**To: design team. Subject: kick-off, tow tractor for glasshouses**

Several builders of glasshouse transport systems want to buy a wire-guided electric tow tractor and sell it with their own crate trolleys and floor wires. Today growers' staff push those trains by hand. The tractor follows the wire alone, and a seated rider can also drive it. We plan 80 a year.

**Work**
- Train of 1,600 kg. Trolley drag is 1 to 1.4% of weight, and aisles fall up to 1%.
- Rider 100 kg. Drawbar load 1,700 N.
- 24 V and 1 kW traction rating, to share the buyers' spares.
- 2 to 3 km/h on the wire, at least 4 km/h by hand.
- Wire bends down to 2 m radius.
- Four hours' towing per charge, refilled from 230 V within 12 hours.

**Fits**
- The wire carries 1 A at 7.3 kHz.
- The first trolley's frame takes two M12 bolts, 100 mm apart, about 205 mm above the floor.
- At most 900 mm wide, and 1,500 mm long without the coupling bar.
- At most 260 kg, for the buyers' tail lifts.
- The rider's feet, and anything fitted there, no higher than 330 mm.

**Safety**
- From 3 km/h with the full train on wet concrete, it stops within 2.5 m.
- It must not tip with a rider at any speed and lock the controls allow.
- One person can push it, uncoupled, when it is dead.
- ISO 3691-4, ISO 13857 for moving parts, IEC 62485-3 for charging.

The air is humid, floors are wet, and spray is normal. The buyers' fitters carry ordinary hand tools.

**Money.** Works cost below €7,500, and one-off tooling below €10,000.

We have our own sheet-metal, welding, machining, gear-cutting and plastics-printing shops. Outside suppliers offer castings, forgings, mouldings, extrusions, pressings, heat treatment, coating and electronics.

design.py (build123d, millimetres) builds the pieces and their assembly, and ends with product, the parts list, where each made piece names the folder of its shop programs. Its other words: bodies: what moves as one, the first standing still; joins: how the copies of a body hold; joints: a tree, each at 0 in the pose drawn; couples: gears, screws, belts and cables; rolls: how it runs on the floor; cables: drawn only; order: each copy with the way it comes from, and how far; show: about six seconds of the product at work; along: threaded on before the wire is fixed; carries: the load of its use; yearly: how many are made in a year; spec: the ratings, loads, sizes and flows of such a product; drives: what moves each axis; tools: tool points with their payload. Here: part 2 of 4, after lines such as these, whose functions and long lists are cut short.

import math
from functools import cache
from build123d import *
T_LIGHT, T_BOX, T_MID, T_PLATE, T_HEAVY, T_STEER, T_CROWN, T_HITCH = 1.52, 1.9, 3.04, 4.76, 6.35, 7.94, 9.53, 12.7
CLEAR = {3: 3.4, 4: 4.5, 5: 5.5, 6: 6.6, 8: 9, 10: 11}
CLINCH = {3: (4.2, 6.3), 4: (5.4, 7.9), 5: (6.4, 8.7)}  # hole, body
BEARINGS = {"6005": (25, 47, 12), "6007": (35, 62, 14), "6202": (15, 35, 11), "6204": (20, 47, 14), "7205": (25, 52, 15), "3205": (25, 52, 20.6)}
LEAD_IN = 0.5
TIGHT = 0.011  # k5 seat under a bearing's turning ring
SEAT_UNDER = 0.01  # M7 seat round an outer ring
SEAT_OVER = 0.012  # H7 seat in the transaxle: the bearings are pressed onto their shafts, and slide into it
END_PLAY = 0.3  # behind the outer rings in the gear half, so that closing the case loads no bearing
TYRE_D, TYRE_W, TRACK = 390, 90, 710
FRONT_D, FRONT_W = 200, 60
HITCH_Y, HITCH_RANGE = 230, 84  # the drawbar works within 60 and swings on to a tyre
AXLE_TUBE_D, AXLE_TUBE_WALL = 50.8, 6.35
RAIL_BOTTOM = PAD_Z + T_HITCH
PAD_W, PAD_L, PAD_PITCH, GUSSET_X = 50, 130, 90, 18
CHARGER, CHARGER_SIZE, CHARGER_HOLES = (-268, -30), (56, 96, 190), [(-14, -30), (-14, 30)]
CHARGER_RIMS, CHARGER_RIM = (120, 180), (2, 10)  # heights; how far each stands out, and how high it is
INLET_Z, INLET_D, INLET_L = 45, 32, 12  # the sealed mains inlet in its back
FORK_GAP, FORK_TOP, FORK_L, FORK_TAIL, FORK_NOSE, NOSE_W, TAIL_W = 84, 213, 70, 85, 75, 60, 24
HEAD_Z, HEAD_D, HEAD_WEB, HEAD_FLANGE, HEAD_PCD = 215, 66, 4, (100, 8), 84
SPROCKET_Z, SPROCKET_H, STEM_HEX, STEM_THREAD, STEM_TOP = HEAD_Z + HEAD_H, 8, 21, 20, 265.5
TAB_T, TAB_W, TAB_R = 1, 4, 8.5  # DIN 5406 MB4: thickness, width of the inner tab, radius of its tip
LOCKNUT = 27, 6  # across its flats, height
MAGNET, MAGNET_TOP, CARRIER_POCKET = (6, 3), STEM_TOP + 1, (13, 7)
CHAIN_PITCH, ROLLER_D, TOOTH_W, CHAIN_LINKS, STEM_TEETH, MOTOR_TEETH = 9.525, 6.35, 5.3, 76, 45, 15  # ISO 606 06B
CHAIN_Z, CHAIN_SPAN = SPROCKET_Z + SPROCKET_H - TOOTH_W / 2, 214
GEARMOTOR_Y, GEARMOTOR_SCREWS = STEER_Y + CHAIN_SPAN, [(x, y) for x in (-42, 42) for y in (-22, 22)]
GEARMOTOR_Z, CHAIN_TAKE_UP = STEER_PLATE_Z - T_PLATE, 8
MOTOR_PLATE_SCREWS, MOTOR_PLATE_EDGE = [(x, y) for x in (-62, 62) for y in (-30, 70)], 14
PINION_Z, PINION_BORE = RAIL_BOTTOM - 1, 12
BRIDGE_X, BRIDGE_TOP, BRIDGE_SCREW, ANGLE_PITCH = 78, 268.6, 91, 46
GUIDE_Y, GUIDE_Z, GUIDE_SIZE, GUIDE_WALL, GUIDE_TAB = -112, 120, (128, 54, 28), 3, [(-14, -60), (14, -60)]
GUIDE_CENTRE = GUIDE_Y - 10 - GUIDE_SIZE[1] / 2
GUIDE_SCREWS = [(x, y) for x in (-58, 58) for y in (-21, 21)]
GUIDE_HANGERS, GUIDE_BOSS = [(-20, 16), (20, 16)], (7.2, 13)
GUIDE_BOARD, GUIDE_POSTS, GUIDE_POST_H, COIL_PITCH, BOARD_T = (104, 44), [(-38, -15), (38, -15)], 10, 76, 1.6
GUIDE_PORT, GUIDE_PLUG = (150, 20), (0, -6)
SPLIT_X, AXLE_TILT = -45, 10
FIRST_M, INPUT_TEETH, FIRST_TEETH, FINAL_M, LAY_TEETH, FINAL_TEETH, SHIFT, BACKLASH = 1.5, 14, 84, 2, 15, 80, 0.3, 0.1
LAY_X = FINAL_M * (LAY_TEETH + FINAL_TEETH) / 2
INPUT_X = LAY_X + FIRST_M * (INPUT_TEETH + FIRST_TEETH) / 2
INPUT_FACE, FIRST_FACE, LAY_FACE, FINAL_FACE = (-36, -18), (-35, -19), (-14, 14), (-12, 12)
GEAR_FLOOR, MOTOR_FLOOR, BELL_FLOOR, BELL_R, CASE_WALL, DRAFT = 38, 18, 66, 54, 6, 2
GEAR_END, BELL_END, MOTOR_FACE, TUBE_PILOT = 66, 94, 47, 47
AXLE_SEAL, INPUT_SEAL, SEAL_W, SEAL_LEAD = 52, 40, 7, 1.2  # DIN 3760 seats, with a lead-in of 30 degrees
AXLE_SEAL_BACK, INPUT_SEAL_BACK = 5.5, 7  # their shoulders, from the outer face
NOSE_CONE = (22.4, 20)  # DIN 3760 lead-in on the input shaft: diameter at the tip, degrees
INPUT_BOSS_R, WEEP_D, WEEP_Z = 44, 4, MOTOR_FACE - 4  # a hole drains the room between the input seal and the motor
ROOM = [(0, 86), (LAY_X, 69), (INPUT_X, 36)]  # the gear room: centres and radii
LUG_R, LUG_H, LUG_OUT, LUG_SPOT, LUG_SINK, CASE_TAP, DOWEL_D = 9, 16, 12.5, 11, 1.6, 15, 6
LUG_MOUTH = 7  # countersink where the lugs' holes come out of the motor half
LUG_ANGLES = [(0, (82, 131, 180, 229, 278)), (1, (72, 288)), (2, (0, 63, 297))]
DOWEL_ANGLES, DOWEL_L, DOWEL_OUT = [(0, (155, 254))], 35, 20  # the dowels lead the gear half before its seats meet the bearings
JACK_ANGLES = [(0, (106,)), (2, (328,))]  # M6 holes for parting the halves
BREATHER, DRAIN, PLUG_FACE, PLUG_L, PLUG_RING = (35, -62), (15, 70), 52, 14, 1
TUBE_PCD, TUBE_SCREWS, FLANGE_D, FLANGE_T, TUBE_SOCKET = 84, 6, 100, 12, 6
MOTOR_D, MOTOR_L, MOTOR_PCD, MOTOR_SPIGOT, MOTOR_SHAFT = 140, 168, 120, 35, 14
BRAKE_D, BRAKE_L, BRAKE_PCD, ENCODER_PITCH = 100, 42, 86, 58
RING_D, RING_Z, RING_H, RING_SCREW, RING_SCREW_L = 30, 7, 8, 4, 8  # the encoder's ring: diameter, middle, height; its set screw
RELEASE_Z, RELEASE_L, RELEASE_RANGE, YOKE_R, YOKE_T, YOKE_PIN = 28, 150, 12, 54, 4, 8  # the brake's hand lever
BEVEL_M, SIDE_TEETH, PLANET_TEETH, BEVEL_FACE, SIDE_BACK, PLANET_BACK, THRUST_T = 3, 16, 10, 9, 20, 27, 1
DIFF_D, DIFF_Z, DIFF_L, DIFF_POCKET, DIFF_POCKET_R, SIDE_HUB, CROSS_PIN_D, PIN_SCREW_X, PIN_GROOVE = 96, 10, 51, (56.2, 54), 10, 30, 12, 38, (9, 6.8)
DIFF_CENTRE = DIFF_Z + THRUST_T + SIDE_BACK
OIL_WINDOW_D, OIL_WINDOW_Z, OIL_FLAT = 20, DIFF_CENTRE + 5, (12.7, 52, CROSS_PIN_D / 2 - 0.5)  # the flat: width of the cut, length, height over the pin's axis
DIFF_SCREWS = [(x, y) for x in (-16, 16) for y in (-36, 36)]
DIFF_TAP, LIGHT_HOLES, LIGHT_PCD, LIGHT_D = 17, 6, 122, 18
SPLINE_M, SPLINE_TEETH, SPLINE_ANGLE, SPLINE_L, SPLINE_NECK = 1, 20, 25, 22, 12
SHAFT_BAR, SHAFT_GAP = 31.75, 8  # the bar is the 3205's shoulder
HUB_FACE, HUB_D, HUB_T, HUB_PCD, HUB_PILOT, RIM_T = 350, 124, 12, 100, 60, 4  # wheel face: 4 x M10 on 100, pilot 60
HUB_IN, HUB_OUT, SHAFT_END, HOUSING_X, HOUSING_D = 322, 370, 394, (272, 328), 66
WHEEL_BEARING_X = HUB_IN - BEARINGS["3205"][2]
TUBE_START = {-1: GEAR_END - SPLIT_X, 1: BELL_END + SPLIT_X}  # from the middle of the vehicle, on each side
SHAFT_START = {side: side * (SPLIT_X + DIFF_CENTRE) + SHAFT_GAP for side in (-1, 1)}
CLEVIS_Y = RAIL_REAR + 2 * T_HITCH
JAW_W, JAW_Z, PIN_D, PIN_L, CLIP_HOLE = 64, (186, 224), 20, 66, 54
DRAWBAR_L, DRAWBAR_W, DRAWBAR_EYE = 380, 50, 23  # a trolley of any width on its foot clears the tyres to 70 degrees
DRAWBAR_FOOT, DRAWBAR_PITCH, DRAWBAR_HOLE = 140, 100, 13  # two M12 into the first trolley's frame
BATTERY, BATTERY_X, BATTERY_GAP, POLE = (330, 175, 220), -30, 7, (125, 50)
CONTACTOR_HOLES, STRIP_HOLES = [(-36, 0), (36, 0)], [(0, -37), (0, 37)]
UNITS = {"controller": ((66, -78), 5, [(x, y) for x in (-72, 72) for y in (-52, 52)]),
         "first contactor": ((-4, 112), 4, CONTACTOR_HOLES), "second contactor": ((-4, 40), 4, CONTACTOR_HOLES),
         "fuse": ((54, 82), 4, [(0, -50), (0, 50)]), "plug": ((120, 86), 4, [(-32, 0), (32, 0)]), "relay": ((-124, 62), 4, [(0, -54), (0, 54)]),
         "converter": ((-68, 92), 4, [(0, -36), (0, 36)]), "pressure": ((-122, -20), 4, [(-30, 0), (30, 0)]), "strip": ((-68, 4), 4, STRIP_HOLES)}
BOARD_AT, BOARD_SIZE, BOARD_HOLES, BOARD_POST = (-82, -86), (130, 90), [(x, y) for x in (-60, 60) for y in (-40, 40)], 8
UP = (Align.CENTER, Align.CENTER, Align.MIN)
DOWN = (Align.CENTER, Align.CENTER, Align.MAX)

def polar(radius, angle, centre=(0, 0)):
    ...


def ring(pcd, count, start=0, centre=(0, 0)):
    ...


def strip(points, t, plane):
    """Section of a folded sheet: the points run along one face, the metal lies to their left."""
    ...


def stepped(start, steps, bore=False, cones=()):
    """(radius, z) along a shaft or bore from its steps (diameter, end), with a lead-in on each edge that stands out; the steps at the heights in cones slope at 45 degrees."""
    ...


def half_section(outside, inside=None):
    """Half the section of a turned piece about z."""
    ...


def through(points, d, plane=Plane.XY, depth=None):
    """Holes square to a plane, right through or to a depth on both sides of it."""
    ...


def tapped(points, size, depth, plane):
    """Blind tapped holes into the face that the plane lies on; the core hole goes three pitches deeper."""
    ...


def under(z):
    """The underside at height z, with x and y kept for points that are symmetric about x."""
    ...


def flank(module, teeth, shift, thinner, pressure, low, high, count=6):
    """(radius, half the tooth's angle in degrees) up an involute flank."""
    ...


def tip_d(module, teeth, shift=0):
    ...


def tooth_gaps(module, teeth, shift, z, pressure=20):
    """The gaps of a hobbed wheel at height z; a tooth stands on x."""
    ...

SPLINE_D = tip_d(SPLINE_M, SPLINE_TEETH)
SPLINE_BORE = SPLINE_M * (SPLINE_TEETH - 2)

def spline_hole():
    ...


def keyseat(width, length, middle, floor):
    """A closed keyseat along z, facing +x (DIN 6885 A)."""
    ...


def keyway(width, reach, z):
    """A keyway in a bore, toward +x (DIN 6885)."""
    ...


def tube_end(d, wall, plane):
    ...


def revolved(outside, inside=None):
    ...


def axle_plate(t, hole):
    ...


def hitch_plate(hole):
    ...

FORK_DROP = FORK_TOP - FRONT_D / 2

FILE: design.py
def make_fork_cheek():
    """About the wheel's axle, y up."""
    top, half = FORK_DROP - T_CROWN, FORK_L / 2 - 3
    with BuildPart() as cheek:
        with BuildSketch() as outline:
            Polygon((-half, top), (-half, top - 24), (-20, -22), (20, -22), (half, top - 24), (half, top), align=None)
            fillet(outline.vertices().group_by(Axis.Y)[0], 16)
        extrude(amount=T_HEAVY)
        through([(0, 0)], CLEAR[10])
    return cheek.part


HEX_Z = (SPROCKET_Z - 0.5 - FORK_TOP, SPROCKET_Z + SPROCKET_H - 1 - FORK_TOP)
STEM = (stepped(4 - T_CROWN, [(25, 0), (32, HEAD_Z - FORK_TOP), (25, HEX_Z[1]), (STEM_THREAD, STEM_TOP - FORK_TOP)]), None)
TAB_SLOT = (TAB_W + 0.2, 2 * (STEM_TOP - FORK_TOP - HEX_Z[1] + 1.5), STEM_TOP - FORK_TOP, TAB_R - 0.2)  # width, length, middle, floor
CARRIER_H = CARRIER_POCKET[1] + MAGNET_TOP - STEM_TOP
MAGNET_CARRIER = (stepped(-CARRIER_H, [(CARRIER_POCKET[0] - 0.08, 0)]), None)
MAGNET_SEAT = MAGNET[0] + 0.1


def make_stem():
    """Seats for two 7205, a hexagon for the sprocket, M20 x 1 with a slot for the locknut's tab washer, a pocket for the magnet's carrier."""
    with BuildPart() as stem:
        revolve(half_section(*STEM), Axis.Z)
        with BuildSketch(Plane.XY.offset(HEX_Z[0])):
            Circle(20)
            RegularPolygon(STEM_HEX / 2, 6, major_radius=False, mode=Mode.SUBTRACT)
        extrude(amount=HEX_Z[1] - HEX_Z[0], mode=Mode.SUBTRACT)
        extrude(keyseat(*TAB_SLOT), 6, mode=Mode.SUBTRACT)
        through([(0, 0)], CARRIER_POCKET[0], Plane.XY.offset(STEM_TOP - FORK_TOP), CARRIER_POCKET[1])
    return stem.part


def make_magnet_carrier():
    """Aluminium keeps the diametric magnet 3.5 from the stem's steel; the sensor, 2 above it, reads about 45 mT."""
    with BuildPart() as carrier:
        revolve(half_section(*MAGNET_CARRIER), Axis.Z)
        through([(0, 0)], MAGNET_SEAT, depth=MAGNET[1])
    return carrier.part


def make_locknut():
    """Sets the preload of the two 7205: through the sprocket it pushes the upper inner ring, which slides on the stem. A socket reaches it once the angle sensor's bridge is off."""
    return nut(STEM_THREAD, *LOCKNUT)


def sleeve(bore, d, length):
    return stepped(0, [(d, length)]), stepped(0, [(bore, length)], bore=True)


WHEEL_SPACER = sleeve(20.2, 28, (FORK_GAP - FRONT_W) / 2)
BEARING_SPACER = sleeve(20.2, 28, FRONT_W - 2 * BEARINGS["6204"][2])
FRONT_AXLE = (stepped(0.3 - FORK_GAP / 2, [(19.98, FORK_GAP / 2 - 0.3)]), None)
AXLE_TAP = 18


def make_wheel_spacer():
    return revolved(*WHEEL_SPACER)


def make_bearing_spacer():
    return revolved(*BEARING_SPACER)


def make_front_axle():
    with BuildPart() as axle:
        revolve(half_section(*FRONT_AXLE), Axis.Z)
        tapped([(0, 0)], 10, AXLE_TAP, Plane.XY.offset(FRONT_AXLE[0][-1][1]))
        tapped([(0, 0)], 10, AXLE_TAP, under(FRONT_AXLE[0][0][1]))
    return axle.part


def chain_r(teeth):
    return CHAIN_PITCH / 2 / math.sin(math.pi / teeth)


def sprocket_d(teeth):
    return round(2 * chain_r(teeth) + 3.6, 1)


def sprocket_gap(teeth):
    """Half a gap about x: the flank's outer end, where it meets the roller's seat, and the seat's bottom."""
    seat, centre = ROLLER_D / 2 + 0.05, (chain_r(teeth), 0)
    meet = polar(seat, 118, centre)
    return polar(5, 28, meet), meet, polar(seat, 180, centre)


def sprocket_gaps(teeth):
    out, meet, bottom = sprocket_gap(teeth)
    with BuildSketch() as gap:
        with BuildLine():
            ThreePointArc(meet, bottom, (meet[0], -meet[1]))
            Polyline(meet, out, (out[0], -out[1]), (meet[0], -meet[1]))
        make_face()
    with BuildSketch() as gaps:
        with PolarLocations(0, teeth):
            add(gap.sketch)
    return gaps.sketch


STEM_RIM, WEB_HOLES = (SPROCKET_H - TOOTH_W, SPROCKET_H), ring(90, 4, 45)
PINION_RIM = (CHAIN_Z - PINION_Z - TOOTH_W / 2, CHAIN_Z - PINION_Z + TOOTH_W / 2)
STEM_SPROCKET = (stepped(0, [(33, STEM_RIM[0]), (sprocket_d(STEM_TEETH), SPROCKET_H)]), stepped(0, [(STEM_HEX, SPROCKET_H)], bore=True))
MOTOR_SPROCKET = (stepped(0, [(30, PINION_RIM[0]), (sprocket_d(MOTOR_TEETH), PINION_RIM[1])]), stepped(0, [(PINION_BORE, PINION_RIM[1])], bore=True))
PINION_KEYWAY = (4, PINION_BORE / 2 + 1.8)


def make_stem_sprocket():
    with BuildPart() as sprocket:
        revolve(half_section(*STEM_SPROCKET), Axis.Z)
        extrude(sprocket_gaps(STEM_TEETH), SPROCKET_H, dir=(0, 0, 1), mode=Mode.SUBTRACT)
        with BuildSketch():
            RegularPolygon(STEM_HEX / 2 + 0.05, 6, major_radius=False)
        extrude(amount=SPROCKET_H, mode=Mode.SUBTRACT)
        through(WEB_HOLES, CLEAR[6])
    return sprocket.part


def make_motor_sprocket():
    with BuildPart() as sprocket:
        revolve(half_section(*MOTOR_SPROCKET), Axis.Z)
        extrude(sprocket_gaps(MOTOR_TEETH), PINION_RIM[1], dir=(0, 0, 1), mode=Mode.SUBTRACT)
        extrude(keyway(*PINION_KEYWAY, 0), PINION_RIM[1], mode=Mode.SUBTRACT)
    return sprocket.part


def make_motor_plate():
    """Carries the gearmotor; its slots set the chain's tension from below."""
    (left, front), (right, rear) = MOTOR_PLATE_SCREWS[0], MOTOR_PLATE_SCREWS[-1]
    with BuildPart() as plate:
        with BuildSketch():
            with Locations((0, (front + rear) / 2)):
                RectangleRounded(right - left + 2 * MOTOR_PLATE_EDGE, rear - front + 2 * MOTOR_PLATE_EDGE, 8)
            with Locations(*MOTOR_PLATE_SCREWS):
                SlotCenterToCenter(CHAIN_TAKE_UP, CLEAR[6], rotation=90, mode=Mode.SUBTRACT)
        extrude(amount=T_PLATE)
        through([(0, 0)], 20)
        through(GEARMOTOR_SCREWS, CLEAR[6])
    return plate.part


def make_sensor_bridge():
    h, foot = BRIDGE_TOP - RAIL_BOTTOM - T_BOX, BRIDGE_SCREW + 9
    with BuildPart() as bridge:
        extrude(strip([(-foot, 0), (-BRIDGE_X + T_BOX, 0), (-BRIDGE_X + T_BOX, h), (BRIDGE_X - T_BOX, h), (BRIDGE_X - T_BOX, 0), (foot, 0)], T_BOX, Plane.XZ), 20, both=True)
        through([(-BRIDGE_SCREW, 0), (BRIDGE_SCREW, 0)], CLEAR[5])
        through([(-ANGLE_PITCH / 2, 0), (ANGLE_PITCH / 2, 0)], CLINCH[3][0])
        through([(0, 0)], STEM_THREAD + 2)
    return bridge.part


def make_guide_bracket():
    """Non-magnetic; lies on the fork's nose at z = 0. Its foot ends behind the coils and between them."""
    foot = GUIDE_Z + GUIDE_WALL - FORK_TOP
    hangers = [(x, GUIDE_CENTRE + y) for x, y in GUIDE_HANGERS]
    with BuildPart() as bracket:
        extrude(strip([(hangers[0][1] - 10, foot), (GUIDE_Y + T_MID, foot), (GUIDE_Y + T_MID, 0), (-48, 0)], T_MID, Plane.YZ), NOSE_W / 2, both=True)
        through(GUIDE_TAB, CLEAR[5])
        through(hangers, CLEAR[3])
    return bracket.part


def make_guide_lid():
    """Plastic, so that no metal lies over the coils; its top at z = 0."""
    with BuildPart() as lid:
        with BuildSketch():
            RectangleRounded(*GUIDE_SIZE[:2], 6)
        extrude(amount=-GUIDE_WALL)
        chamfer(lid.edges().group_by(Axis.Z)[-1], 0.5)
        with Locations(*GUIDE_HANGERS):
            Cylinder(GUIDE_BOSS[0] / 2, GUIDE_BOSS[1], align=DOWN)
        through(GUIDE_HANGERS, 2.3, depth=GUIDE_BOSS[1] - 1.5)
        through(GUIDE_SCREWS, CLEAR[3])
        through([GUIDE_PLUG], 12.5)
    return lid.part


def make_guide_housing():
    """Its board is lacquered and its rim is bedded in silicone, which is not drawn"""
    length, width, height = GUIDE_SIZE
    with BuildPart() as housing:
        with BuildSketch():
            RectangleRounded(length, width, 6)
        extrude(amount=height)
        chamfer(housing.edges().group_by(Axis.Z)[0], 0.5)
        with BuildSketch(Plane.XY.offset(GUIDE_WALL)):
            Rectangle(length - 2 * GUIDE_WALL, width - 2 * GUIDE_WALL)
            with Locations(*GUIDE_SCREWS):
                RectangleRounded(9, 9, 3, mode=Mode.SUBTRACT)
        extrude(amount=height, mode=Mode.SUBTRACT)
        with Locations(*GUIDE_POSTS):
            Cylinder(GUIDE_BOSS[0] / 2, GUIDE_POST_H, align=UP)
        through(GUIDE_SCREWS, 2.3, Plane.XY.offset(height), 12)
        through(GUIDE_POSTS, 2.3, Plane.XY.offset(GUIDE_POST_H), 8.5)
    return housing.part


def bare_board(size, holes):
    with BuildPart() as board:
        with BuildSketch():
            RectangleRounded(*size, 2)
        extrude(amount=BOARD_T)
        through(holes, 3.2)
    return board.part


def make_guide_board():
    return bare_board(GUIDE_BOARD, GUIDE_POSTS)


def make_control_board():
    return bare_board(BOARD_SIZE, BOARD_HOLES)


# ================================================================ hitch
JAW_REACH = HITCH_Y - CLEVIS_Y
HITCH_PIN = (stepped(-PIN_L, [(PIN_D - 4, 4 - PIN_L), (PIN_D, 0), (31, 8), (16, 30), (31, 40)]), None)


def make_clevis_back():
    return hitch_plate(CLEAR[10])


def make_clevis_jaw():
    with BuildPart() as jaw:
        with BuildSketch():
            Circle(JAW_W / 2)
            Rectangle(JAW_W, JAW_REACH, align=(Align.CENTER, Align.MAX))
        extrude(amount=T_HITCH)
        through([(0, 0)], PIN_D + 1)
    return jaw.part


def make_hitch_pin():
    with BuildPart() as pin:
        revolve(half_section(*HITCH_PIN), Axis.Z)
        through([(0, -CLIP_HOLE)], 3.5, Plane.YZ)
    return pin.part


def make_drawbar():
    """Its foot is bolted rigidly to the first trolley, so it pushes as well as it pulls; its eye lets it pitch 11 degrees on the pin."""
    with BuildPart() as bar:
        with BuildSketch() as outline:
            with Locations((0, DRAWBAR_L / 2)):
                SlotCenterToCenter(DRAWBAR_L, DRAWBAR_W, rotation=90)
            with Locations((0, DRAWBAR_L)):
                RectangleRounded(DRAWBAR_FOOT, DRAWBAR_W, 10)
            fillet(outline.vertices().sort_by_distance((0, DRAWBAR_L - DRAWBAR_W))[:2], 20)
        extrude(amount=T_HITCH)
        through([(0, 0)], DRAWBAR_EYE)
        through(ring(DRAWBAR_PITCH, 2, centre=(0, DRAWBAR_L)), DRAWBAR_HOLE)
    return bar.part


# ================================================================ transaxle
def hull(circles, plane=Plane.XY):
    """The outline round a row of circles (x, radius) on the x axis."""
    turns = [math.degrees(math.acos((r - s) / (b - a))) for (a, r), (b, s) in zip(circles, circles[1:])]
    touch = [polar(r, turn, (x, 0)) for pair, turn in zip(zip(circles, circles[1:]), turns) for x, r in pair]
    with BuildSketch(plane) as outline:
        Polygon(*flipped(touch), *touch[::-1], align=None)
        for x, r in circles:
            with Locations((x, 0)):
                Circle(r)
    return outline.sketch


def on_rim(angles):
    return [polar(ROOM[k][1] + LUG_OUT, a, (ROOM[k][0], 0)) for k, row in angles for a in row]


def flipped(points):
    """The gear half is drawn turned over about x."""
    return [(x, -y) for x, y in points]


LUGS, DOWELS, JACKS = on_rim(LUG_ANGLES), on_rim(DOWEL_ANGLES), on_rim(JACK_ANGLES)
TUBE_HOLES = ring(TUBE_PCD, TUBE_SCREWS)
MOTOR_HOLES = ring(MOTOR_PCD, 4, 45, (INPUT_X, 0))
PLUGS = flipped([BREATHER, DRAIN])
SLOPE = math.tan(math.radians(DRAFT))
# each seat from the inside out: x of its axis, z where it begins, steps (diameter, end)
GEAR_SEATS = [(0, GEAR_FLOOR, [(62 + SEAT_OVER, GEAR_FLOOR + 14 + END_PLAY), (AXLE_SEAL, GEAR_END - AXLE_SEAL_BACK), (TUBE_PILOT, GEAR_END)]),  # 6007 and lip seal
              (LAY_X, GEAR_FLOOR, [(47 + SEAT_OVER, GEAR_FLOOR + 14 + END_PLAY), (38, GEAR_FLOOR + 15.5)]),  # 6204
              (INPUT_X, GEAR_FLOOR, [(35 + SEAT_OVER, GEAR_FLOOR + 11 + END_PLAY), (27, GEAR_FLOOR + 12.5)])]  # 6202
MOTOR_SEATS = [(0, BELL_FLOOR, [(62 + SEAT_OVER, BELL_FLOOR + 14), (AXLE_SEAL, BELL_END - AXLE_SEAL_BACK), (TUBE_PILOT, BELL_END)]),  # 6007 and lip seal
               (LAY_X, MOTOR_FLOOR, [(47 + SEAT_OVER, MOTOR_FLOOR + 14), (38, MOTOR_FLOOR + 15.5)]),  # 6204
               (INPUT_X, MOTOR_FLOOR, [(47 + SEAT_OVER, MOTOR_FLOOR + 12), (INPUT_SEAL, MOTOR_FACE - INPUT_SEAL_BACK), (MOTOR_SPIGOT, MOTOR_FACE)])]  # 6005 and lip seal
SEAL_FLARE = SEAL_LEAD * math.tan(math.radians(30))


def boss(at, radius, z0, z1, foot=0, edge=0):
    """A drafted boss, with a fillet at its foot and a rounded edge."""
    top = radius - (z1 - z0) * SLOPE
    with BuildSketch(Plane.XZ) as section:
        Polygon((0, z0 - bool(foot)), *([(radius + foot + 1, z0 - 1), (radius + foot + 0.5, z0)] if foot else []), (radius, z0), (top, z1), (0, z1), align=None)
        for corner, r in (((radius, z0), foot), ((top, z1), edge)):
            if r:
                fillet(section.vertices().sort_by_distance(corner)[0], r)
    with Locations(at):
        add(Solid.revolve(section.sketch.face(), 360, Axis.Z))


def rib(angle, foot, crest, z0, z1):
    """A drafted rib from the axle's boss, sloping from the crest down to the foot."""
    with BuildPart() as web:
        for z, reach, width in ((z0 - 2, foot, 5 + 2 * (z1 - z0) * SLOPE), (z1, crest, 5)):
            with BuildSketch(Plane.XY.offset(z).rotated((0, 0, angle))):
                Rectangle(reach, width, align=(Align.MIN, Align.CENTER))
        loft(ruled=True)
    add(web.part)


def case_dish(floor, lugs, stock):
    """Wall, floor and screw lugs of a case half, still solid; stock is what the split face gets for machining."""
    with BuildPart() as dish:
        extrude(hull([(x, r + CASE_WALL + stock * SLOPE) for x, r in ROOM], Plane.XY.offset(-stock)), floor + CASE_WALL + stock, taper=DRAFT)
        fillet(dish.edges().group_by(Axis.Z)[-1], 7)
        for x, y in lugs:
            centre = min(ROOM, key=lambda room: abs(math.hypot(x - room[0], y) - room[1] - LUG_OUT))[0]
            with BuildPart() as lug:
                with BuildSketch(Plane.XY.offset(-stock)):
                    with Locations(Location((x, y), math.degrees(math.atan2(y, x - centre))) * Pos(-LUG_OUT / 2, 0)):
                        SlotCenterToCenter(LUG_OUT, 2 * (LUG_R + stock * SLOPE))
                extrude(amount=LUG_H + stock, taper=DRAFT)
                fillet(lug.edges().group_by(Axis.Z)[-1], 1.5)
    return dish.part


def gear_room(floor, stock):
    with BuildPart() as room:
        extrude(hull([(x, r + stock * SLOPE) for x, r in ROOM], Plane.XY.offset(-stock)), floor + stock, taper=DRAFT)
        fillet(room.edges().group_by(Axis.Z)[-1], 3)
    return room.part


def gear_half_core(stock):
    return gear_room(GEAR_FLOOR, stock)


def motor_half_core(stock):
    with BuildPart() as core:
        add(gear_room(MOTOR_FLOOR, stock))
        boss((0, 0), BELL_R, MOTOR_FLOOR, BELL_FLOOR, foot=4, edge=3)
    return core.part


def gear_half_casting(stock=0):
    top = GEAR_FLOOR + CASE_WALL
    with BuildPart() as half:
        add(case_dish(GEAR_FLOOR, LUGS + flipped(DOWELS + JACKS), stock))
        boss((0, 0), 53, top, GEAR_END + stock, foot=4)
        boss((LAY_X, 0), 31, top, 60, foot=4, edge=4)
        boss((INPUT_X, 0), 25, top, 57, foot=4, edge=4)
        for at in PLUGS:
            boss(at, 11, top - 1, PLUG_FACE + stock)
        for angle in (110, 157, 203, 250):
            rib(angle, 83, 50, top, GEAR_END - 5)
        add(gear_half_core(stock), mode=Mode.SUBTRACT)
    return half.part


def motor_half_casting(stock=0):
    top = MOTOR_FLOOR + CASE_WALL
    with BuildPart() as half:
        add(case_dish(MOTOR_FLOOR, LUGS + DOWELS + JACKS, stock))
        boss((0, 0), BELL_R + CASE_WALL + 1, top, BELL_FLOOR + 10, foot=4, edge=5)
        boss((0, 0), 52, BELL_FLOOR + 9, BELL_END + stock)
        with BuildPart() as pad:
            extrude(hull([(0, 33), (INPUT_X, 33)], Plane.XY.offset(top - 1)), 41 - top, taper=DRAFT)
            fillet(pad.edges().group_by(Axis.Z)[-1], 4)
        boss((INPUT_X, 0), INPUT_BOSS_R + stock * SLOPE, -stock, MOTOR_FACE + stock)
        for angle in (45, -45):
            with BuildSketch(Plane.XY.offset(-stock)):
                with Locations((INPUT_X, 0)):
                    SlotCenterToCenter(MOTOR_PCD, 19 + 2 * stock * SLOPE, rotation=angle)
            extrude(amount=MOTOR_FACE + 2 * stock, taper=DRAFT)
        for angle in (60, 105, 155, 205, 255, 300):
            rib(angle, 83, 56, top, BELL_FLOOR)
        add(motor_half_core(stock), mode=Mode.SUBTRACT)
    return half.part


def bore_seats(seats):
    for x, z, steps in seats:
        for d, end in steps:
            with Locations((x, 0, z)):
                Cylinder(d / 2, end - z, align=UP, mode=Mode.SUBTRACT)
            z = end
    for x, z, ((d, _), *_) in seats:
        with Locations((x, 0, z - 1)):
            Cone(d / 2 + LEAD_IN + 1, d / 2, LEAD_IN + 1, align=UP, mode=Mode.SUBTRACT)
    for x, _, ((_, mouth), (seal, _), (pilot, face)) in (seat for seat in seats if len(seat[2]) == 3):
        with Locations((x, 0, mouth)):
            Cone(seal / 2 + SEAL_FLARE, seal / 2, SEAL_LEAD, align=UP, mode=Mode.SUBTRACT)
        with Locations((x, 0, face)):
            Cone(pilot / 2, pilot / 2 + LEAD_IN, LEAD_IN, align=DOWN, mode=Mode.SUBTRACT)


def make_gear_half():
    """The case takes 0.7 litre of oil through the breather's hole. It stands 20 under the axle, so the differential dips 28 deep."""
    with BuildPart() as half:
        add(gear_half_casting())
        bore_seats(GEAR_SEATS)
        through(LUGS, CLEAR[6])
        through(LUGS, LUG_SPOT, Plane.XY.offset(LUG_H), LUG_SINK)
        through(flipped(DOWELS), DOWEL_D + 0.02)
        through(flipped(JACKS), 6, depth=LUG_H + 1)
        through(PLUGS, 10)
        tapped(TUBE_HOLES, 6, CASE_TAP, Plane.XY.offset(GEAR_END))
    return half.part


WEEP = Plane((*polar(INPUT_BOSS_R, 90, (INPUT_X, 0)), WEEP_Z), z_dir=(0, 1, 0))  # on the underside


def make_motor_half():
    with BuildPart() as half:
        add(motor_half_casting())
        bore_seats(MOTOR_SEATS)
        through(LUGS, 6, depth=LUG_H + 1)
        through(DOWELS, DOWEL_D - 0.02, depth=LUG_H + 1)
        with Locations(*[(x, y, LUG_H) for x, y in LUGS + DOWELS]):
            Cone(LUG_MOUTH / 2 - 1, LUG_MOUTH / 2, 1, align=DOWN, mode=Mode.SUBTRACT)
        tapped(TUBE_HOLES, 6, CASE_TAP, Plane.XY.offset(BELL_END))
        tapped(MOTOR_HOLES, 6, CASE_TAP, Plane.XY.offset(MOTOR_FACE))
        through([(0, 0)], WEEP_D, WEEP, INPUT_BOSS_R - MOTOR_SPIGOT / 2 + 1)
    return half.part


SOCKET_D, SOCKET_FLOOR, SOCKET_KEYWAY, MOTOR_KEY = MOTOR_SHAFT + 0.02, MOTOR_FACE - 34, (5, MOTOR_SHAFT / 2 + 2.3), (5, 5, 16)
SOCKET_RELIEF = (2 * SOCKET_KEYWAY[1] + 0.6, SOCKET_FLOOR + 1, 4)  # the slotting tool runs out in it: diameter, start, width
INPUT_END, INPUT_TRACK = MOTOR_FACE - 5, 25 + TIGHT
SOCKET = [(SOCKET_D / 2, SOCKET_FLOOR), *stepped(SOCKET_FLOOR, [(SOCKET_D, INPUT_END)], bore=True)[2:]]
INPUT_NOSE = [(INPUT_TRACK / 2, INPUT_END - (INPUT_TRACK - NOSE_CONE[0]) / 2 / math.tan(math.radians(NOSE_CONE[1]))), (NOSE_CONE[0] / 2, INPUT_END)]
INPUT_SHAFT = (stepped(-GEAR_FLOOR - 11, [(15 + TIGHT, -GEAR_FLOOR), (18, INPUT_FACE[0]), (tip_d(FIRST_M, INPUT_TEETH, SHIFT), INPUT_FACE[1]), (18, 4), (30, MOTOR_FLOOR), (INPUT_TRACK, INPUT_END)])[:-2] + INPUT_NOSE, None)
LAY_KEY, LAY_KEY_Z, LAY_SEAT = (8, 7, 18), -24.5, 25
LAYSHAFT = (stepped(-GEAR_FLOOR - 14, [(20 + TIGHT, FIRST_FACE[0] + 0.3), (LAY_SEAT, LAY_FACE[0]), (tip_d(FINAL_M, LAY_TEETH, SHIFT), LAY_FACE[1]), (26, MOTOR_FLOOR), (20 + TIGHT, MOTOR_FLOOR + 14)]), None)
LAY_SPACER = sleeve(20.2, 28.5, GEAR_FLOOR + FIRST_FACE[0])
FIRST_WHEEL = (stepped(FIRST_FACE[0], [(tip_d(FIRST_M, FIRST_TEETH, -SHIFT), FIRST_FACE[1]), (42, LAY_FACE[0])]), stepped(FIRST_FACE[0], [(LAY_SEAT + 0.02, LAY_FACE[0])], bore=True))
FIRST_KEYWAY, FIRST_HOLES = (LAY_KEY[0], LAY_SEAT / 2 + 3.3), ring(80, LIGHT_HOLES, 30)
FINAL_WHEEL = (stepped(-GEAR_FLOOR - 14, [(35 + TIGHT, -GEAR_FLOOR), (43, FINAL_FACE[0]), (tip_d(FINAL_M, FINAL_TEETH, -SHIFT), FINAL_FACE[1])]),
               stepped(-GEAR_FLOOR - 14, [(25.4, DIFF_Z - 11), (SIDE_HUB + 0.1, DIFF_Z), (DIFF_D + 0.03, FINAL_FACE[1])], bore=True))
FINAL_HOLES = ring(LIGHT_PCD, LIGHT_HOLES)
DIFF_FLOOR = 2 * DIFF_CENTRE - DIFF_Z
DIFF_CASE = (stepped(DIFF_Z, [(DIFF_D, DIFF_Z + DIFF_L), (43, BELL_FLOOR), (35 + TIGHT, BELL_FLOOR + 14)]),
             stepped(DIFF_Z, [(48, DIFF_FLOOR), (SIDE_HUB + 0.1, DIFF_FLOOR + 11), (25.4, BELL_FLOOR + 14)], bore=True))
# The set screw stands in the pin's groove, and the final wheel keeps it from backing out.
CROSS_PIN = (stepped(2 - DIFF_D / 2, [(CROSS_PIN_D - 0.02, PIN_SCREW_X - PIN_GROOVE[1] / 2), (PIN_GROOVE[0], PIN_SCREW_X + PIN_GROOVE[1] / 2), (CROSS_PIN_D - 0.02, DIFF_D / 2 - 2)]), None)

def make_input_shaft():
    """The first pinion, located by its own two bearings; the motor's keyed shaft slides into its socket. Its ground cone opens the seal's lip as it goes in."""
    with BuildPart() as shaft:
        revolve(half_section(*INPUT_SHAFT), Axis.Z)
        extrude(tooth_gaps(FIRST_M, INPUT_TEETH, SHIFT, INPUT_FACE[0]), INPUT_FACE[1] - INPUT_FACE[0], dir=(0, 0, 1), mode=Mode.SUBTRACT)
        revolve(half_section(SOCKET), Axis.Z, mode=Mode.SUBTRACT)
        with Locations((0, 0, SOCKET_RELIEF[1])):
            Cylinder(SOCKET_RELIEF[0] / 2, SOCKET_RELIEF[2], align=UP, mode=Mode.SUBTRACT)
        extrude(keyway(*SOCKET_KEYWAY, SOCKET_RELIEF[1] + 2), 40, mode=Mode.SUBTRACT)
    return shaft.part


def make_layshaft():
    with BuildPart() as shaft:
        revolve(half_section(*LAYSHAFT), Axis.Z)
        extrude(tooth_gaps(FINAL_M, LAY_TEETH, SHIFT, LAY_FACE[0]), LAY_FACE[1] - LAY_FACE[0], dir=(0, 0, 1), mode=Mode.SUBTRACT)
        extrude(keyseat(LAY_KEY[0], LAY_KEY[2], LAY_KEY_Z, LAY_SEAT / 2 - 4), 6, mode=Mode.SUBTRACT)
    return shaft.part


def make_layshaft_spacer():
    return revolved(*LAY_SPACER)


def make_first_wheel():
    with BuildPart() as wheel:
        revolve(half_section(*FIRST_WHEEL), Axis.Z)
        extrude(tooth_gaps(FIRST_M, FIRST_TEETH, -SHIFT, FIRST_FACE[0]), FIRST_FACE[1] - FIRST_FACE[0], dir=(0, 0, 1), mode=Mode.SUBTRACT)
        extrude(keyway(*FIRST_KEYWAY, FIRST_FACE[0]), 30, mode=Mode.SUBTRACT)
        through(FIRST_HOLES, LIGHT_D)
    return wheel.part


def make_final_wheel():
    """It is also the lid of the differential and one of its two journals."""
    with BuildPart() as wheel:
        revolve(half_section(*FINAL_WHEEL), Axis.Z)
        extrude(tooth_gaps(FINAL_M, FINAL_TEETH, -SHIFT, FINAL_FACE[0]), FINAL_FACE[1] - FINAL_FACE[0], dir=(0, 0, 1), mode=Mode.SUBTRACT)
        through(DIFF_SCREWS, CLEAR[8])
        through(FINAL_HOLES, LIGHT_D)
    return wheel.part


def make_differential_case():
    """Two windows dip into the oil at each turn."""
    with BuildPart() as case:
        revolve(half_section(*DIFF_CASE), Axis.Z)
        with BuildSketch(Plane.XY.offset(DIFF_Z)):
            RectangleRounded(*DIFF_POCKET, DIFF_POCKET_R)
        extrude(amount=DIFF_FLOOR - DIFF_Z, mode=Mode.SUBTRACT)
        through([(0, DIFF_CENTRE)], CROSS_PIN_D, Plane.YZ)
        through([(0, OIL_WINDOW_Z)], OIL_WINDOW_D, Plane.XZ)
        through([(PIN_SCREW_X, 0)], 6, Plane.XY.offset(DIFF_Z), DIFF_CENTRE - DIFF_Z)
        tapped(DIFF_SCREWS, 8, DIFF_TAP, under(DIFF_Z))
    return case.part


def make_cross_pin():
    """A flat leads oil into the pinions' bores."""
    width, length, height = OIL_FLAT
    with BuildPart() as pin:
        revolve(half_section(*CROSS_PIN), Axis.Z)
        extrude(keyseat(width, length, 0, height), 2, mode=Mode.SUBTRACT)
    return pin.part


HUB_SPLINE = (HUB_OUT - 0.5 - SPLINE_L, HUB_OUT - 0.5)
HUB_NECK = HUB_SPLINE[0] - SPLINE_NECK


def half_shaft_steps(side):
    """From the side gear outward, measured from the middle of the vehicle. The bearing's seat runs on as the hub's pilot; M16 x 1.5 at the end."""
    start, neck = SHAFT_START[side], SPLINE_D - 4.6 * SPLINE_M
    gear_neck = start + SPLINE_L + SPLINE_NECK
    return stepped(start, [(SPLINE_D, start + SPLINE_L), (neck, gear_neck), (25, TUBE_START[side] + 2), (SHAFT_BAR, WHEEL_BEARING_X), (25 + TIGHT, HUB_NECK),
                           (neck, HUB_SPLINE[0]), (SPLINE_D, HUB_SPLINE[1]), (13.6, HUB_SPLINE[1] + 3), (16, SHAFT_END)], cones=(gear_neck, HUB_NECK))


def half_shaft(side):
    with BuildPart() as shaft:
        revolve(half_section(half_shaft_steps(side)), Axis.Z)
        for z in (SHAFT_START[side], HUB_SPLINE[0]):
            extrude(tooth_gaps(SPLINE_M, SPLINE_TEETH, 0, z, SPLINE_ANGLE), SPLINE_L, dir=(0, 0, 1), mode=Mode.SUBTRACT)
    return shaft.part


def make_short_half_shaft():
    return half_shaft(-1)


def make_long_half_shaft():
    return half_shaft(1)


HUB = (stepped(HUB_IN, [(33, HUB_IN + 3), (42, HUB_FACE - HUB_T), (HUB_D, HUB_FACE), (HUB_PILOT - 0.1, HUB_OUT)]),
       stepped(HUB_IN, [(25.05, HUB_NECK), (SPLINE_BORE, HUB_OUT)], bore=True))
WHEEL_HOLES = ring(HUB_PCD, 4, 45)
PILOT_D, WHEEL_SEAT = TUBE_PILOT - 0.05, BEARINGS["3205"][1] + SEAT_OVER
TUBE_FLANGE = (stepped(-4, [(PILOT_D, 0), (FLANGE_D, FLANGE_T)]), stepped(-4, [(36, FLANGE_T - TUBE_SOCKET), (AXLE_TUBE_D + 0.2, FLANGE_T)], bore=True))
CIRCLIP_GROOVE = (55, 2.15)  # DIN 472 52 x 2
BEARING_HOUSING = (stepped(HOUSING_X[0], [(HOUSING_D, HOUSING_X[1])]),
                   stepped(HOUSING_X[0], [(AXLE_TUBE_D + 0.2, HOUSING_X[0] + TUBE_SOCKET), (44, WHEEL_BEARING_X), (WHEEL_SEAT, HOUSING_X[1])], bore=True))  # seat for a 3205
TUBE_L = {side: HOUSING_X[0] - start - FLANGE_T + 2 * TUBE_SOCKET for side, start in TUBE_START.items()}


def make_wheel_hub():
    with BuildPart() as hub:
        revolve(half_section(*HUB), Axis.Z)
        extrude(spline_hole(), HUB_OUT, dir=(0, 0, 1), mode=Mode.SUBTRACT)
        through(WHEEL_HOLES, 10)
    return hub.part


def make_tube_flange():
    """Its face and pilot are finished after welding, in line with the bearing's seat."""
    with BuildPart() as flange:
        revolve(half_section(*TUBE_FLANGE), Axis.Z)
        through(TUBE_HOLES, CLEAR[6])
    return flange.part


def make_bearing_housing():
    with BuildPart() as housing:
        revolve(half_section(*BEARING_HOUSING), Axis.Z)
        with Locations((0, 0, HUB_IN)):
            Cylinder(CIRCLIP_GROOVE[0] / 2, CIRCLIP_GROOVE[1], align=UP, mode=Mode.SUBTRACT)
    return housing.part


def axle_tube(side):
    with BuildPart() as tube:
        extrude(tube_end(AXLE_TUBE_D, AXLE_TUBE_WALL, Plane.XY), TUBE_L[side])
    return tube.part


def make_short_axle_tube():
    return axle_tube(-1)


def make_long_axle_tube():
    return axle_tube(1)


def make_axle_bracket():
    return axle_plate(T_HEAVY, CLEAR[10])


def make_axle_gusset():
    """Stands on one side of the tube, under the bracket."""
    r = AXLE_TUBE_D / 2
    with BuildPart() as gusset:
        with BuildSketch():
            Polygon((14, r), (14, 0), (r + 5, 0), (PAD_L / 2 - 5, r - 6), (PAD_L / 2 - 5, r), align=None)
            Circle(r, mode=Mode.SUBTRACT)
        extrude(amount=T_PLATE / 2, both=True)
    return gusset.part


# ================================================================ bought parts
def washer(bore, d, t):
    with BuildPart() as disc:
        Cylinder(d / 2, t, align=UP)
        through([(0, 0)], bore)
    return disc.part


def hexagon(across, z0, z1, at=(0, 0)):
    with BuildSketch(Plane.XY.offset(z0)) as flats:
        with Locations(at):
            RegularPolygon(across / 2, 6, major_radius=False)
    extrude(flats.sketch, z1 - z0)


def rod(d, z0, z1, at=(0, 0), mode=Mode.ADD):
    with Locations((*at, z0)):
        Cylinder(d / 2, z1 - z0, align=UP, mode=mode)


def block(length, width, z0, z1, r=2, at=(0, 0), mode=Mode.ADD):
    with BuildSketch(Plane.XY.offset(z0)) as face:
        with Locations(at):
            RectangleRounded(length, width, r)
    extrude(face.sketch, z1 - z0, mode=mode)


HEADS = {"ISO4762": {3: (5.5, 3, 2.5), 4: (7, 4, 3), 5: (8.5, 5, 4), 6: (10, 6, 5), 8: (13, 8, 6)},
         "ISO7380": {3: (5.7, 1.65, 2), 4: (7.6, 2.2, 2.5), 5: (9.5, 2.75, 3), 6: (10.5, 3.3, 4), 8: (14, 4.4, 5)},
         "ISO4017": {8: (13, 5.3, 0), 10: (16, 6.4, 0)}, "TAPPING": {2.9: (5.5, 2.4, 1.5)}, "ISO4026": {4: (0, 0, 2), 6: (0, 0, 3)}, "ROD": {6: (0, 0, 0)}}


@cache
def screw(name):
    """A screw by its standard's name, such as ISO4762 M6x20."""
    kind, size = name.split()
    d, length = map(float, size.lstrip("M").split("x"))
    across, height, key = HEADS[kind][d]
    with BuildPart() as bolt:
        revolve(half_section([(d / 2 - 0.5, -length), (d / 2, 0.5 - length), (d / 2, 0)]), Axis.Z)
        if kind == "ISO4017":
            hexagon(across, 0, height)
        elif kind == "ISO4762":
            revolve(half_section([(across / 2, 0), (across / 2, 0.9 * height), (0.45 * across, height)]), Axis.Z)
        elif height:
            revolve(half_section([(across / 2, 0), (across / 2, 0.15 * height), (0.45 * across, 0.45 * height), (0.34 * across, 0.8 * height), (0.24 * across, height)]), Axis.Z)
        if key:
            with BuildSketch(Plane.XY.offset(height)):
                RegularPolygon(key / 2, 6, major_radius=False)
            extrude(amount=-0.55 * (height or d), mode=Mode.SUBTRACT)
    return bolt.part


@cache
def nut(d, across, height, collar=0):
    with BuildPart() as part:
        hexagon(across, 0, height)
        if collar:
            rod(0.9 * across, height, height + collar)
        through([(0, 0)], d)
    return part.part


@cache
def clinch_nut(size):
    hole, body = CLINCH[size]
    return revolved([(hole / 2, -0.9), (hole / 2, 0), (body / 2, 0), (body / 2, 1.5 if size == 3 else 2)], [(size / 2, -0.9), (size / 2, 1.5 if size == 3 else 2)])


def raceway(name, play):
    """(radius, z) along the outside of a bearing's inner ring, with the groove in which the balls run."""
    d, outside, width = BEARINGS[name]
    r = (d + 0.32 * (outside - d)) / 2 + play
    return [(r, play), (r, width / 2 - 2), (r - 1, width / 2 - 1), (r - 1, width / 2 + 1), (r, width / 2 + 2), (r, width - play)]


@cache
def inner_ring(name):
    d, _, width = BEARINGS[name]
    return revolved(raceway(name, 0), [(d / 2, 0), (d / 2, width)])


@cache
def outer_ring(name):
    """With the balls and seals."""
    d, outside, width = BEARINGS[name]
    shield = outside / 2 - 0.16 * (outside - d)
    return revolved([(shield, 0.3), (shield, 0), (outside / 2, 0), (outside / 2, width), (shield, width), (shield, width - 0.3)], raceway(name, 0.3))


def lip_seal(d, outside):
    r = d / 2
    return revolved([(outside / 2, 0), (outside / 2, SEAL_W)], [(outside / 2 - 2, 0), (outside / 2 - 2, 5), (r + 3, 5), (r + 2.5, 1), (r + 0.8, 1), (r, 2), (r, 2.6), (r + 1, SEAL_W)])


def parallel_key(width, height, length):
    """Stands on its seat at x = 0, along z."""
    with BuildPart() as key:
        extrude(keyseat(width, length, 0, 0), height)
    return key.part


def make_circlip():
    with BuildPart() as clip:
        add(washer(46, CIRCLIP_GROOVE[0], 2))
        Box(40, 10, 4, align=(Align.MIN, Align.CENTER, Align.MIN), mode=Mode.SUBTRACT)
    return clip.part


def make_tab_washer():
    """The inner tab stands in the stem's slot; when the nut is set, one outer tab is bent up against a flat of it."""
    with BuildPart() as part:
        add(washer(STEM_THREAD + 0.1, 26, TAB_T))
        with Locations((TAB_R, 0)):
            Box(2, TAB_W, TAB_T, align=(Align.MIN, Align.CENTER, Align.MIN))
        with PolarLocations(15, 11):
            Box(6, TAB_W - 0.2, TAB_T, align=UP)
        with Locations((LOCKNUT[0] / 2 + 0.1, 0)):
            Box(5, TAB_W, TAB_T, align=(Align.MIN, Align.CENTER, Align.MIN), mode=Mode.SUBTRACT)
            Box(TAB_T, TAB_W - 0.2, 4.5, align=(Align.MIN, Align.CENTER, Align.MIN))
    return part.part


def bevel_blank(teeth, mate, back, phase):
    """A straight bevel gear with its apex at the origin and its back toward +z."""
    cone, pressure = math.atan2(teeth, mate), 25
    reach = BEVEL_M * math.hypot(teeth, mate) / 2
    toe = 1 - BEVEL_FACE / reach
    virtual = teeth / math.cos(cone)
    pitch = BEVEL_M * virtual / 2
    heel = lambda h: Vector(reach * math.sin(cone) + h * math.cos(cone), reach * math.cos(cone) - h * math.sin(cone))
    tip, root = 0.8 * BEVEL_M, -1.05 * BEVEL_M
    side = [polar(r, 180 / virtual - a) for r, a in flank(BEVEL_M, virtual, 0, 0.2, pressure, pitch + root, pitch + tip + 1)]
    side = [(pitch + root, side[0][1])] * (side[0][0] > pitch + root + 0.3) + side
    corner = lambda x, y, f: Vector(heel(x - pitch).X, y, heel(x - pitch).Y) * f
    outline = [(x, -y) for x, y in side[::-1]] + side
    gap = Solid.make_loft([Wire.make_polygon([corner(x, y, f) for x, y in outline]) for f in (0.5, 1.15)], ruled=True)
    low, foot = heel(root - 1) * toe, heel(root - 1)
    with BuildPart() as gear:
        revolve(half_section([(p.X, p.Y) for p in (low, heel(tip) * toe, heel(tip), foot)] + [(foot.X, back)]), Axis.Z)
        with PolarLocations(0, teeth, phase):
            add(gap, mode=Mode.SUBTRACT)
    return gear.part


def make_side_gear():
    with BuildPart() as gear:
        add(bevel_blank(SIDE_TEETH, PLANET_TEETH, SIDE_BACK, 0))
        rod(SIDE_HUB, SIDE_BACK, SIDE_BACK + 10)
        extrude(spline_hole(), 40, dir=(0, 0, 1), mode=Mode.SUBTRACT)
    return gear.part


def make_bevel_pinion():
    with BuildPart() as gear:
        add(bevel_blank(PLANET_TEETH, SIDE_TEETH, PLANET_BACK, 180 / PLANET_TEETH))
        through([(0, 0)], CROSS_PIN_D + 0.05)
    return gear.part


def make_plug(breather):
    with BuildPart() as plug:
        rod(10, -PLUG_L, 0)
        hexagon(14, 0, 6)
        if breather:
            rod(12, 6, 14)
            rod(3, -PLUG_L, 11, mode=Mode.SUBTRACT)
            through([(0, 9)], 2, Plane.YZ)
    return plug.part


TERMINAL_ANGLE, TERMINAL_R, TERMINAL_Z = -AXLE_TILT, 94, (95, 118, 141)
BRAKE_HOLES = ring(BRAKE_PCD, 3, 30)
TAIL_D, TAIL_FLAT = 15, 6
MOTOR_KEY_Z = -16


def make_motor_stator():
    """From its flange face along +z."""
    with BuildPart() as stator:
        r = MOTOR_D / 2
        revolve(half_section([*stepped(-4, [(MOTOR_SPIGOT - 0.04, 0)])[:2], (MOTOR_SPIGOT / 2 - 0.02, 0), (r, 0), (r, 14), (r - 2, 14), (r - 2, MOTOR_L - 16), (r, MOTOR_L - 16), (r, MOTOR_L)],
                             [(8.55, -4), (8.55, 14), (54, 14), (54, 34), (41.5, 34), (41.5, 132), (54, 132), (54, MOTOR_L - 16), (8.55, MOTOR_L - 16), (8.55, MOTOR_L)]), Axis.Z)
        with Locations(Rot(0, 0, TERMINAL_ANGLE)):
            with Locations((r + 3, 0, TERMINAL_Z[1])):
                Box(16, 24, 66)
            with Locations(*[(TERMINAL_R - 8, 0, z) for z in TERMINAL_Z]):
                Cylinder(5, 16, rotation=(0, 90, 0))
        through(ring(MOTOR_PCD, 4, 45), CLEAR[6])
        through(BRAKE_HOLES, 5, Plane.XY.offset(MOTOR_L), 11)
    return stator.part


def flat_shaft(d, z0, z1, mode):
    with BuildSketch(Plane.XY.offset(z0)) as section:
        Circle(d / 2)
        with Locations((TAIL_FLAT + (d - TAIL_D) / 2, 0)):
            Rectangle(10, 20, align=(Align.MIN, Align.CENTER), mode=Mode.SUBTRACT)
    extrude(section.sketch, z1 - z0, mode=mode)


def make_motor_rotor():
    with BuildPart() as rotor:
        revolve(half_section(stepped(-30, [(MOTOR_SHAFT, -2), (17, 15), (22, 30), (82, 136), (22, MOTOR_L - 17), (17, MOTOR_L + 0.2)])), Axis.Z)
        flat_shaft(TAIL_D, MOTOR_L, MOTOR_L + BRAKE_L + 12, Mode.ADD)
        extrude(keyseat(MOTOR_KEY[0], MOTOR_KEY[2], MOTOR_KEY_Z, MOTOR_SHAFT / 2 - 3), 5, mode=Mode.SUBTRACT)
    return rotor.part


ENCODER_HOLES = [(-ENCODER_PITCH / 2, 0), (ENCODER_PITCH / 2, 0)]


def make_brake_magnet():
    """Pressure plate and coil body on three sleeves."""
    with BuildPart() as brake:
        r = BRAKE_D / 2
        revolve(half_section([(r, 7.4), (r, 13), (r - 14, 13), (r - 14, 13.6), (r, 13.6), (r, BRAKE_L - 2), (r - 2, BRAKE_L)], [(17, 7.4), (17, BRAKE_L)]), Axis.Z)
        for at in BRAKE_HOLES:
            rod(9, 0, 14, at)
        with Locations(*[(0, side * (r + 4), RELEASE_Z) for side in (-1, 1)]):
            Cylinder(YOKE_PIN / 2, 12, rotation=(90, 0, 0))
        through(BRAKE_HOLES, CLEAR[5])
        through(ENCODER_HOLES, 3, Plane.XY.offset(BRAKE_L), 8)
    return brake.part


def make_brake_lever():
    """A yoke on the brake's two pins. Pulled outward it lifts the pressure plate and latches; its switch then holds the controller off."""
    with BuildPart() as lever:
        with BuildSketch():
            Circle(YOKE_R + YOKE_T)
            Circle(YOKE_R, mode=Mode.SUBTRACT)
            with Locations((-YOKE_PIN, 0)):
                Rectangle(BRAKE_D, 2 * BRAKE_D, align=(Align.MAX, Align.CENTER), mode=Mode.SUBTRACT)
        extrude(amount=7, both=True)
        with BuildSketch(Plane.YZ.offset(YOKE_R + 1)):
            Circle(4)
        extrude(amount=RELEASE_L - YOKE_R - 1)
        with Locations((RELEASE_L, 0)):
            Sphere(12)
        through([(0, 0)], YOKE_PIN + 0.1, Plane.XZ)
    return lever.part


def make_brake_disc():
    with BuildPart() as disc:
        rod(74, 0.2, 7.2)
        rod(28, 0.2, 18)
        flat_shaft(TAIL_D + 0.02, 0, 20, Mode.SUBTRACT)
    return disc.part


MESHED = Rot(0, 0, 180 / INPUT_TEETH)  # the rotor's turn, with its pinion in mesh
RING_TAP = Plane.YZ.offset(RING_D / 2).shift_origin((RING_D / 2, 0, RING_Z))


def make_encoder_housing():
    """The ring's set screw is reached through a hole in its side, which also drains it."""
    with BuildPart() as housing:
        block(ENCODER_PITCH + 10, 12, 0, 3, 5)
        rod(46, 0, 17)
        rod(32, 0, 13.5, mode=Mode.SUBTRACT)
        through(ENCODER_HOLES, CLEAR[3])
        through([(0, 0)], CLEAR[RING_SCREW], Plane(MESHED * RING_TAP.location), 10)
    return housing.part


def make_encoder_ring():
    """Slides onto the motor's tail and is held by a set screw on its flat, so that no pressing force goes through the motor's bearings."""
    with BuildPart() as wheel:
        rod(RING_D, RING_Z - RING_H / 2, RING_Z + RING_H / 2)
        flat_shaft(TAIL_D + 0.04, 0, 20, Mode.SUBTRACT)
        through([(0, 0)], RING_SCREW, RING_TAP, RING_D / 2)
    return wheel.part


RIM_SEAT, RIM_W = 101.6, 64  # 8 inch rim


def make_rear_tyre():
    """About z, with four grooves in the tread."""
    r, w = TYRE_D / 2, TYRE_W / 2
    with BuildPart() as tyre:
        with BuildSketch(Plane.XZ):
            with BuildLine():
                Polyline((RIM_SEAT + 16, -RIM_W / 2), (RIM_SEAT, -RIM_W / 2), (RIM_SEAT, RIM_W / 2), (RIM_SEAT + 16, RIM_W / 2))
                for way in (-1, 1):
                    ThreePointArc((RIM_SEAT + 16, way * RIM_W / 2), (r - 47, way * w), (r - 13, way * (w - 10)))
                ThreePointArc((r - 13, 10 - w), (r, 0), (r - 13, w - 10))
            make_face()
            with Locations((r - 1, -9), (r - 1, 9), (r - 6, -24), (r - 6, 24)):
                Rectangle(7, 3, mode=Mode.SUBTRACT)
        revolve(axis=Axis.Z)
    return tyre.part


def make_rear_rim():
    """About the tyre's middle, outside toward +z."""
    w, face = RIM_W / 2, HUB_FACE - TRACK / 2
    with BuildPart() as rim:
        revolve(half_section([(HUB_PILOT / 2, face), (RIM_SEAT - 3, face), (RIM_SEAT - 3, -w - 3), (RIM_SEAT + 14, -w - 3), (RIM_SEAT + 14, -w), (RIM_SEAT, -w), (RIM_SEAT, w), (RIM_SEAT + 14, w)],
                             [(HUB_PILOT / 2, face + RIM_T), (72, face + RIM_T), (RIM_SEAT - 10, face + 9), (RIM_SEAT - 3, face + 16), (RIM_SEAT - 3, w + 3), (RIM_SEAT + 14, w + 3)]), Axis.Z)
        through(WHEEL_HOLES, CLEAR[10])
        rod(8, face + 2, face + 30, (RIM_SEAT - 14, 0))  # valve
    return rim.part


def make_front_tyre():
    with BuildPart() as tyre:
        Cylinder(FRONT_D / 2, FRONT_W - 4)
        fillet(tyre.edges().filter_by(GeomType.CIRCLE), 10)
        through([(0, 0)], 160)
    return tyre.part


def make_front_wheel_centre():
    w, seat = FRONT_W / 2, FRONT_W / 2 - BEARINGS["6204"][2]
    with BuildPart() as centre:
        revolve(half_section([(31, -w), (33, -6), (72, -4), (75, 3 - w), (80, 3 - w), (80, w - 3), (75, w - 3), (72, 4), (33, 6), (31, w)],
                             stepped(-w, [(47 - SEAT_UNDER, -seat), (40, seat), (47 - SEAT_UNDER, w)], bore=True)), Axis.Z)
        through(ring(104, 5), 24)
    return centre.part


GEARMOTOR_TAIL, GEARMOTOR_CAN, TAIL_HEX = (-165, 28, -35), 62, (10, 12)  # end of the motor, its diameter, the hexagon's width and length


def make_gearmotor():
    """Worm gearbox under its flange at z = 0, the motor along x. The armature is drawn in one with it, and ends in a hexagon for turning the worm by hand."""
    with BuildPart() as unit:
        block(100, 60, -10, 0, 8)
        rod(72, -58, -4)
        with Locations((0, *GEARMOTOR_TAIL[1:])):
            Cylinder(17, 110, rotation=(0, 90, 0))
        with Locations(((GEARMOTOR_TAIL[0] - 52) / 2, *GEARMOTOR_TAIL[1:])):
            Cylinder(GEARMOTOR_CAN / 2, -GEARMOTOR_TAIL[0] - 52, rotation=(0, 90, 0))
        with BuildSketch(Plane(GEARMOTOR_TAIL, z_dir=(-1, 0, 0))):
            RegularPolygon(TAIL_HEX[0] / 2, 6, major_radius=False)
        extrude(amount=TAIL_HEX[1])
        rod(16.1, -46, 0, mode=Mode.SUBTRACT)
        rod(50.4, -36.2, -19.8, mode=Mode.SUBTRACT)
        through(GEARMOTOR_SCREWS, 6, depth=10)
    return unit.part


def make_tail_cap():
    """Pushed over the steering motor's end; it keeps spray and fingers from the hexagon"""
    r, end = GEARMOTOR_CAN / 2 - 0.5, TAIL_HEX[1] + 2
    return revolved([(r + 2.5, -10), (r + 2.5, end + 1), (r + 1.5, end + 2)], [(r, -10), (r, end), (0, end), (0, end + 2)])


PINION_KEY, PINION_SHOULDER = (4, 4, 16), PINION_Z - GEARMOTOR_Z


def make_gearmotor_shaft():
    top = PINION_SHOULDER + PINION_RIM[1] - 0.4
    with BuildPart() as shaft:
        revolve(half_section(stepped(-45, [(16, -36), (50, -20), (16, PINION_SHOULDER), (PINION_BORE - 0.02, top)])), Axis.Z)
        extrude(keyseat(PINION_KEY[0], PINION_KEY[2], PINION_SHOULDER + 9, PINION_BORE / 2 - 2.5), 4, mode=Mode.SUBTRACT)
        rod(5, top - 12, top, mode=Mode.SUBTRACT)
    return shaft.part


def make_chain():
    """Link plates all round, rollers on the free spans; along x from the stem"""
    big, small, inside = chain_r(STEM_TEETH), chain_r(MOTOR_TEETH), 5.72 / 2
    turn = math.degrees(math.acos((big - small) / CHAIN_SPAN))
    rollers = [polar(28 + k * CHAIN_PITCH, turn - 90, polar(big, turn)) for k in range(18)]
    with BuildPart() as chain:
        for z in (inside, -inside - 2.4):
            extrude(hull([(0, big + 4.1), (CHAIN_SPAN, small + 4.1)], Plane.XY.offset(z)), 2.4, dir=(0, 0, 1))
        extrude(hull([(0, big - 4.1), (CHAIN_SPAN, small - 4.1)]), 10, both=True, mode=Mode.SUBTRACT)
        with Locations(*rollers, *flipped(rollers)):
            Cylinder(ROLLER_D / 2, 2 * inside)
    return chain.part


def flanged(size, body, holes, screw_size, base=3, studs=()):
    """An electric unit on a base plate: body is (length, width, height), studs stand on it."""
    with BuildPart() as unit:
        block(*size, 0, base, 3)
        block(*body[:2], 0, body[2], 3)
        for at in studs:
            rod(12, body[2], body[2] + STUD_H, at)
        through(holes, CLEAR[screw_size])
    return unit.part


STUD_H, STRIP_FOOT = 10, 7
# base, body, thickness of the base, terminal studs
CONTACTOR = ((84, 30), (58, 44, 62), 3, [(-15, 0), (15, 0)])
UNIT_SHAPES = {"controller": ((160, 120), (130, 116, 50), 8, [(x, 40) for x in (-52, 26)] + [(x, -40) for x in (-26, 0, 26)]),
               "first contactor": CONTACTOR, "second contactor": CONTACTOR, "fuse": ((28, 112), (28, 86, 36), 3, [(0, -30), (0, 30)]),
               "plug": ((76, 24), (52, 100, 26), 3, []), "relay": ((68, 118), (67, 96, 78), 3, []),
               "converter": ((40, 84), (40, 60, 24), 3, []), "pressure": ((72, 14), (44, 36, 28), 3, []), "strip": ((16, 84), (16, 64, 22), 3, [])}


def electric_unit(name):
    size, body, base, studs = UNIT_SHAPES[name]
    return flanged(size, body, UNITS[name][2], UNITS[name][1], base, studs)


def make_console_terminal():
    """Screwed from below, into the inserts of its foot."""
    size, body, _, _ = UNIT_SHAPES["strip"]
    with BuildPart() as terminal:
        block(*size, 0, STRIP_FOOT, 3)
        block(*body[:2], 0, body[2], 3)
        through(STRIP_HOLES, 4)
    return terminal.part


def make_angle_sensor():
    return flanged((ANGLE_PITCH + 10, 12), (32, 30, 6), [(-ANGLE_PITCH / 2, 0), (ANGLE_PITCH / 2, 0)], 3, 2)


POLE_H = 14


def make_battery():
    with BuildPart() as battery:
        block(BATTERY[0] - 1, BATTERY[1] - 1, 0, BATTERY[2] - 25, 6)
        block(*BATTERY[:2], BATTERY[2] - 25, BATTERY[2], 6)
        for x in (-POLE[0], POLE[0]):
            rod(22, BATTERY[2], BATTERY[2] + 8, (x, -POLE[1]))
            hexagon(13, BATTERY[2] + 8, BATTERY[2] + POLE_H, (x, -POLE[1]))
    return battery.part


INLET = Plane((0, CHARGER_SIZE[1] / 2, INLET_Z), x_dir=(1, 0, 0), z_dir=(0, 1, 0))


def make_charger():
    width, length, height = CHARGER_SIZE
    proud, rim = CHARGER_RIM
    with BuildPart() as charger:
        block(width, length, 0, height, 6)
        with Locations((-width / 2, 0, CHARGER_RIMS[0] / 2)):
            with GridLocations(1, 10, 1, 8):
                Box(10, 4, CHARGER_RIMS[0] - 24, mode=Mode.SUBTRACT)
        for z in CHARGER_RIMS:
            block(width + 2 * proud, length + 2 * proud, z, z + rim, 6 + proud)
        with BuildSketch(INLET):
            Circle(INLET_D / 2)
            Circle(INLET_D / 2 - 3, mode=Mode.SUBTRACT)
        extrude(amount=INLET_L)
        through(CHARGER_HOLES, 5, depth=10)
    return charger.part


def make_inlet_cap():
    """Stretched over the inlet's collar while the tractor works"""
    r = INLET_D / 2 - 0.5
    return revolved([(r + 2.5, 2), (r + 2.5, INLET_L + 1.5), (r + 1.5, INLET_L + 2.5)], [(r, 2), (r, INLET_L), (0, INLET_L), (0, INLET_L + 2.5)])
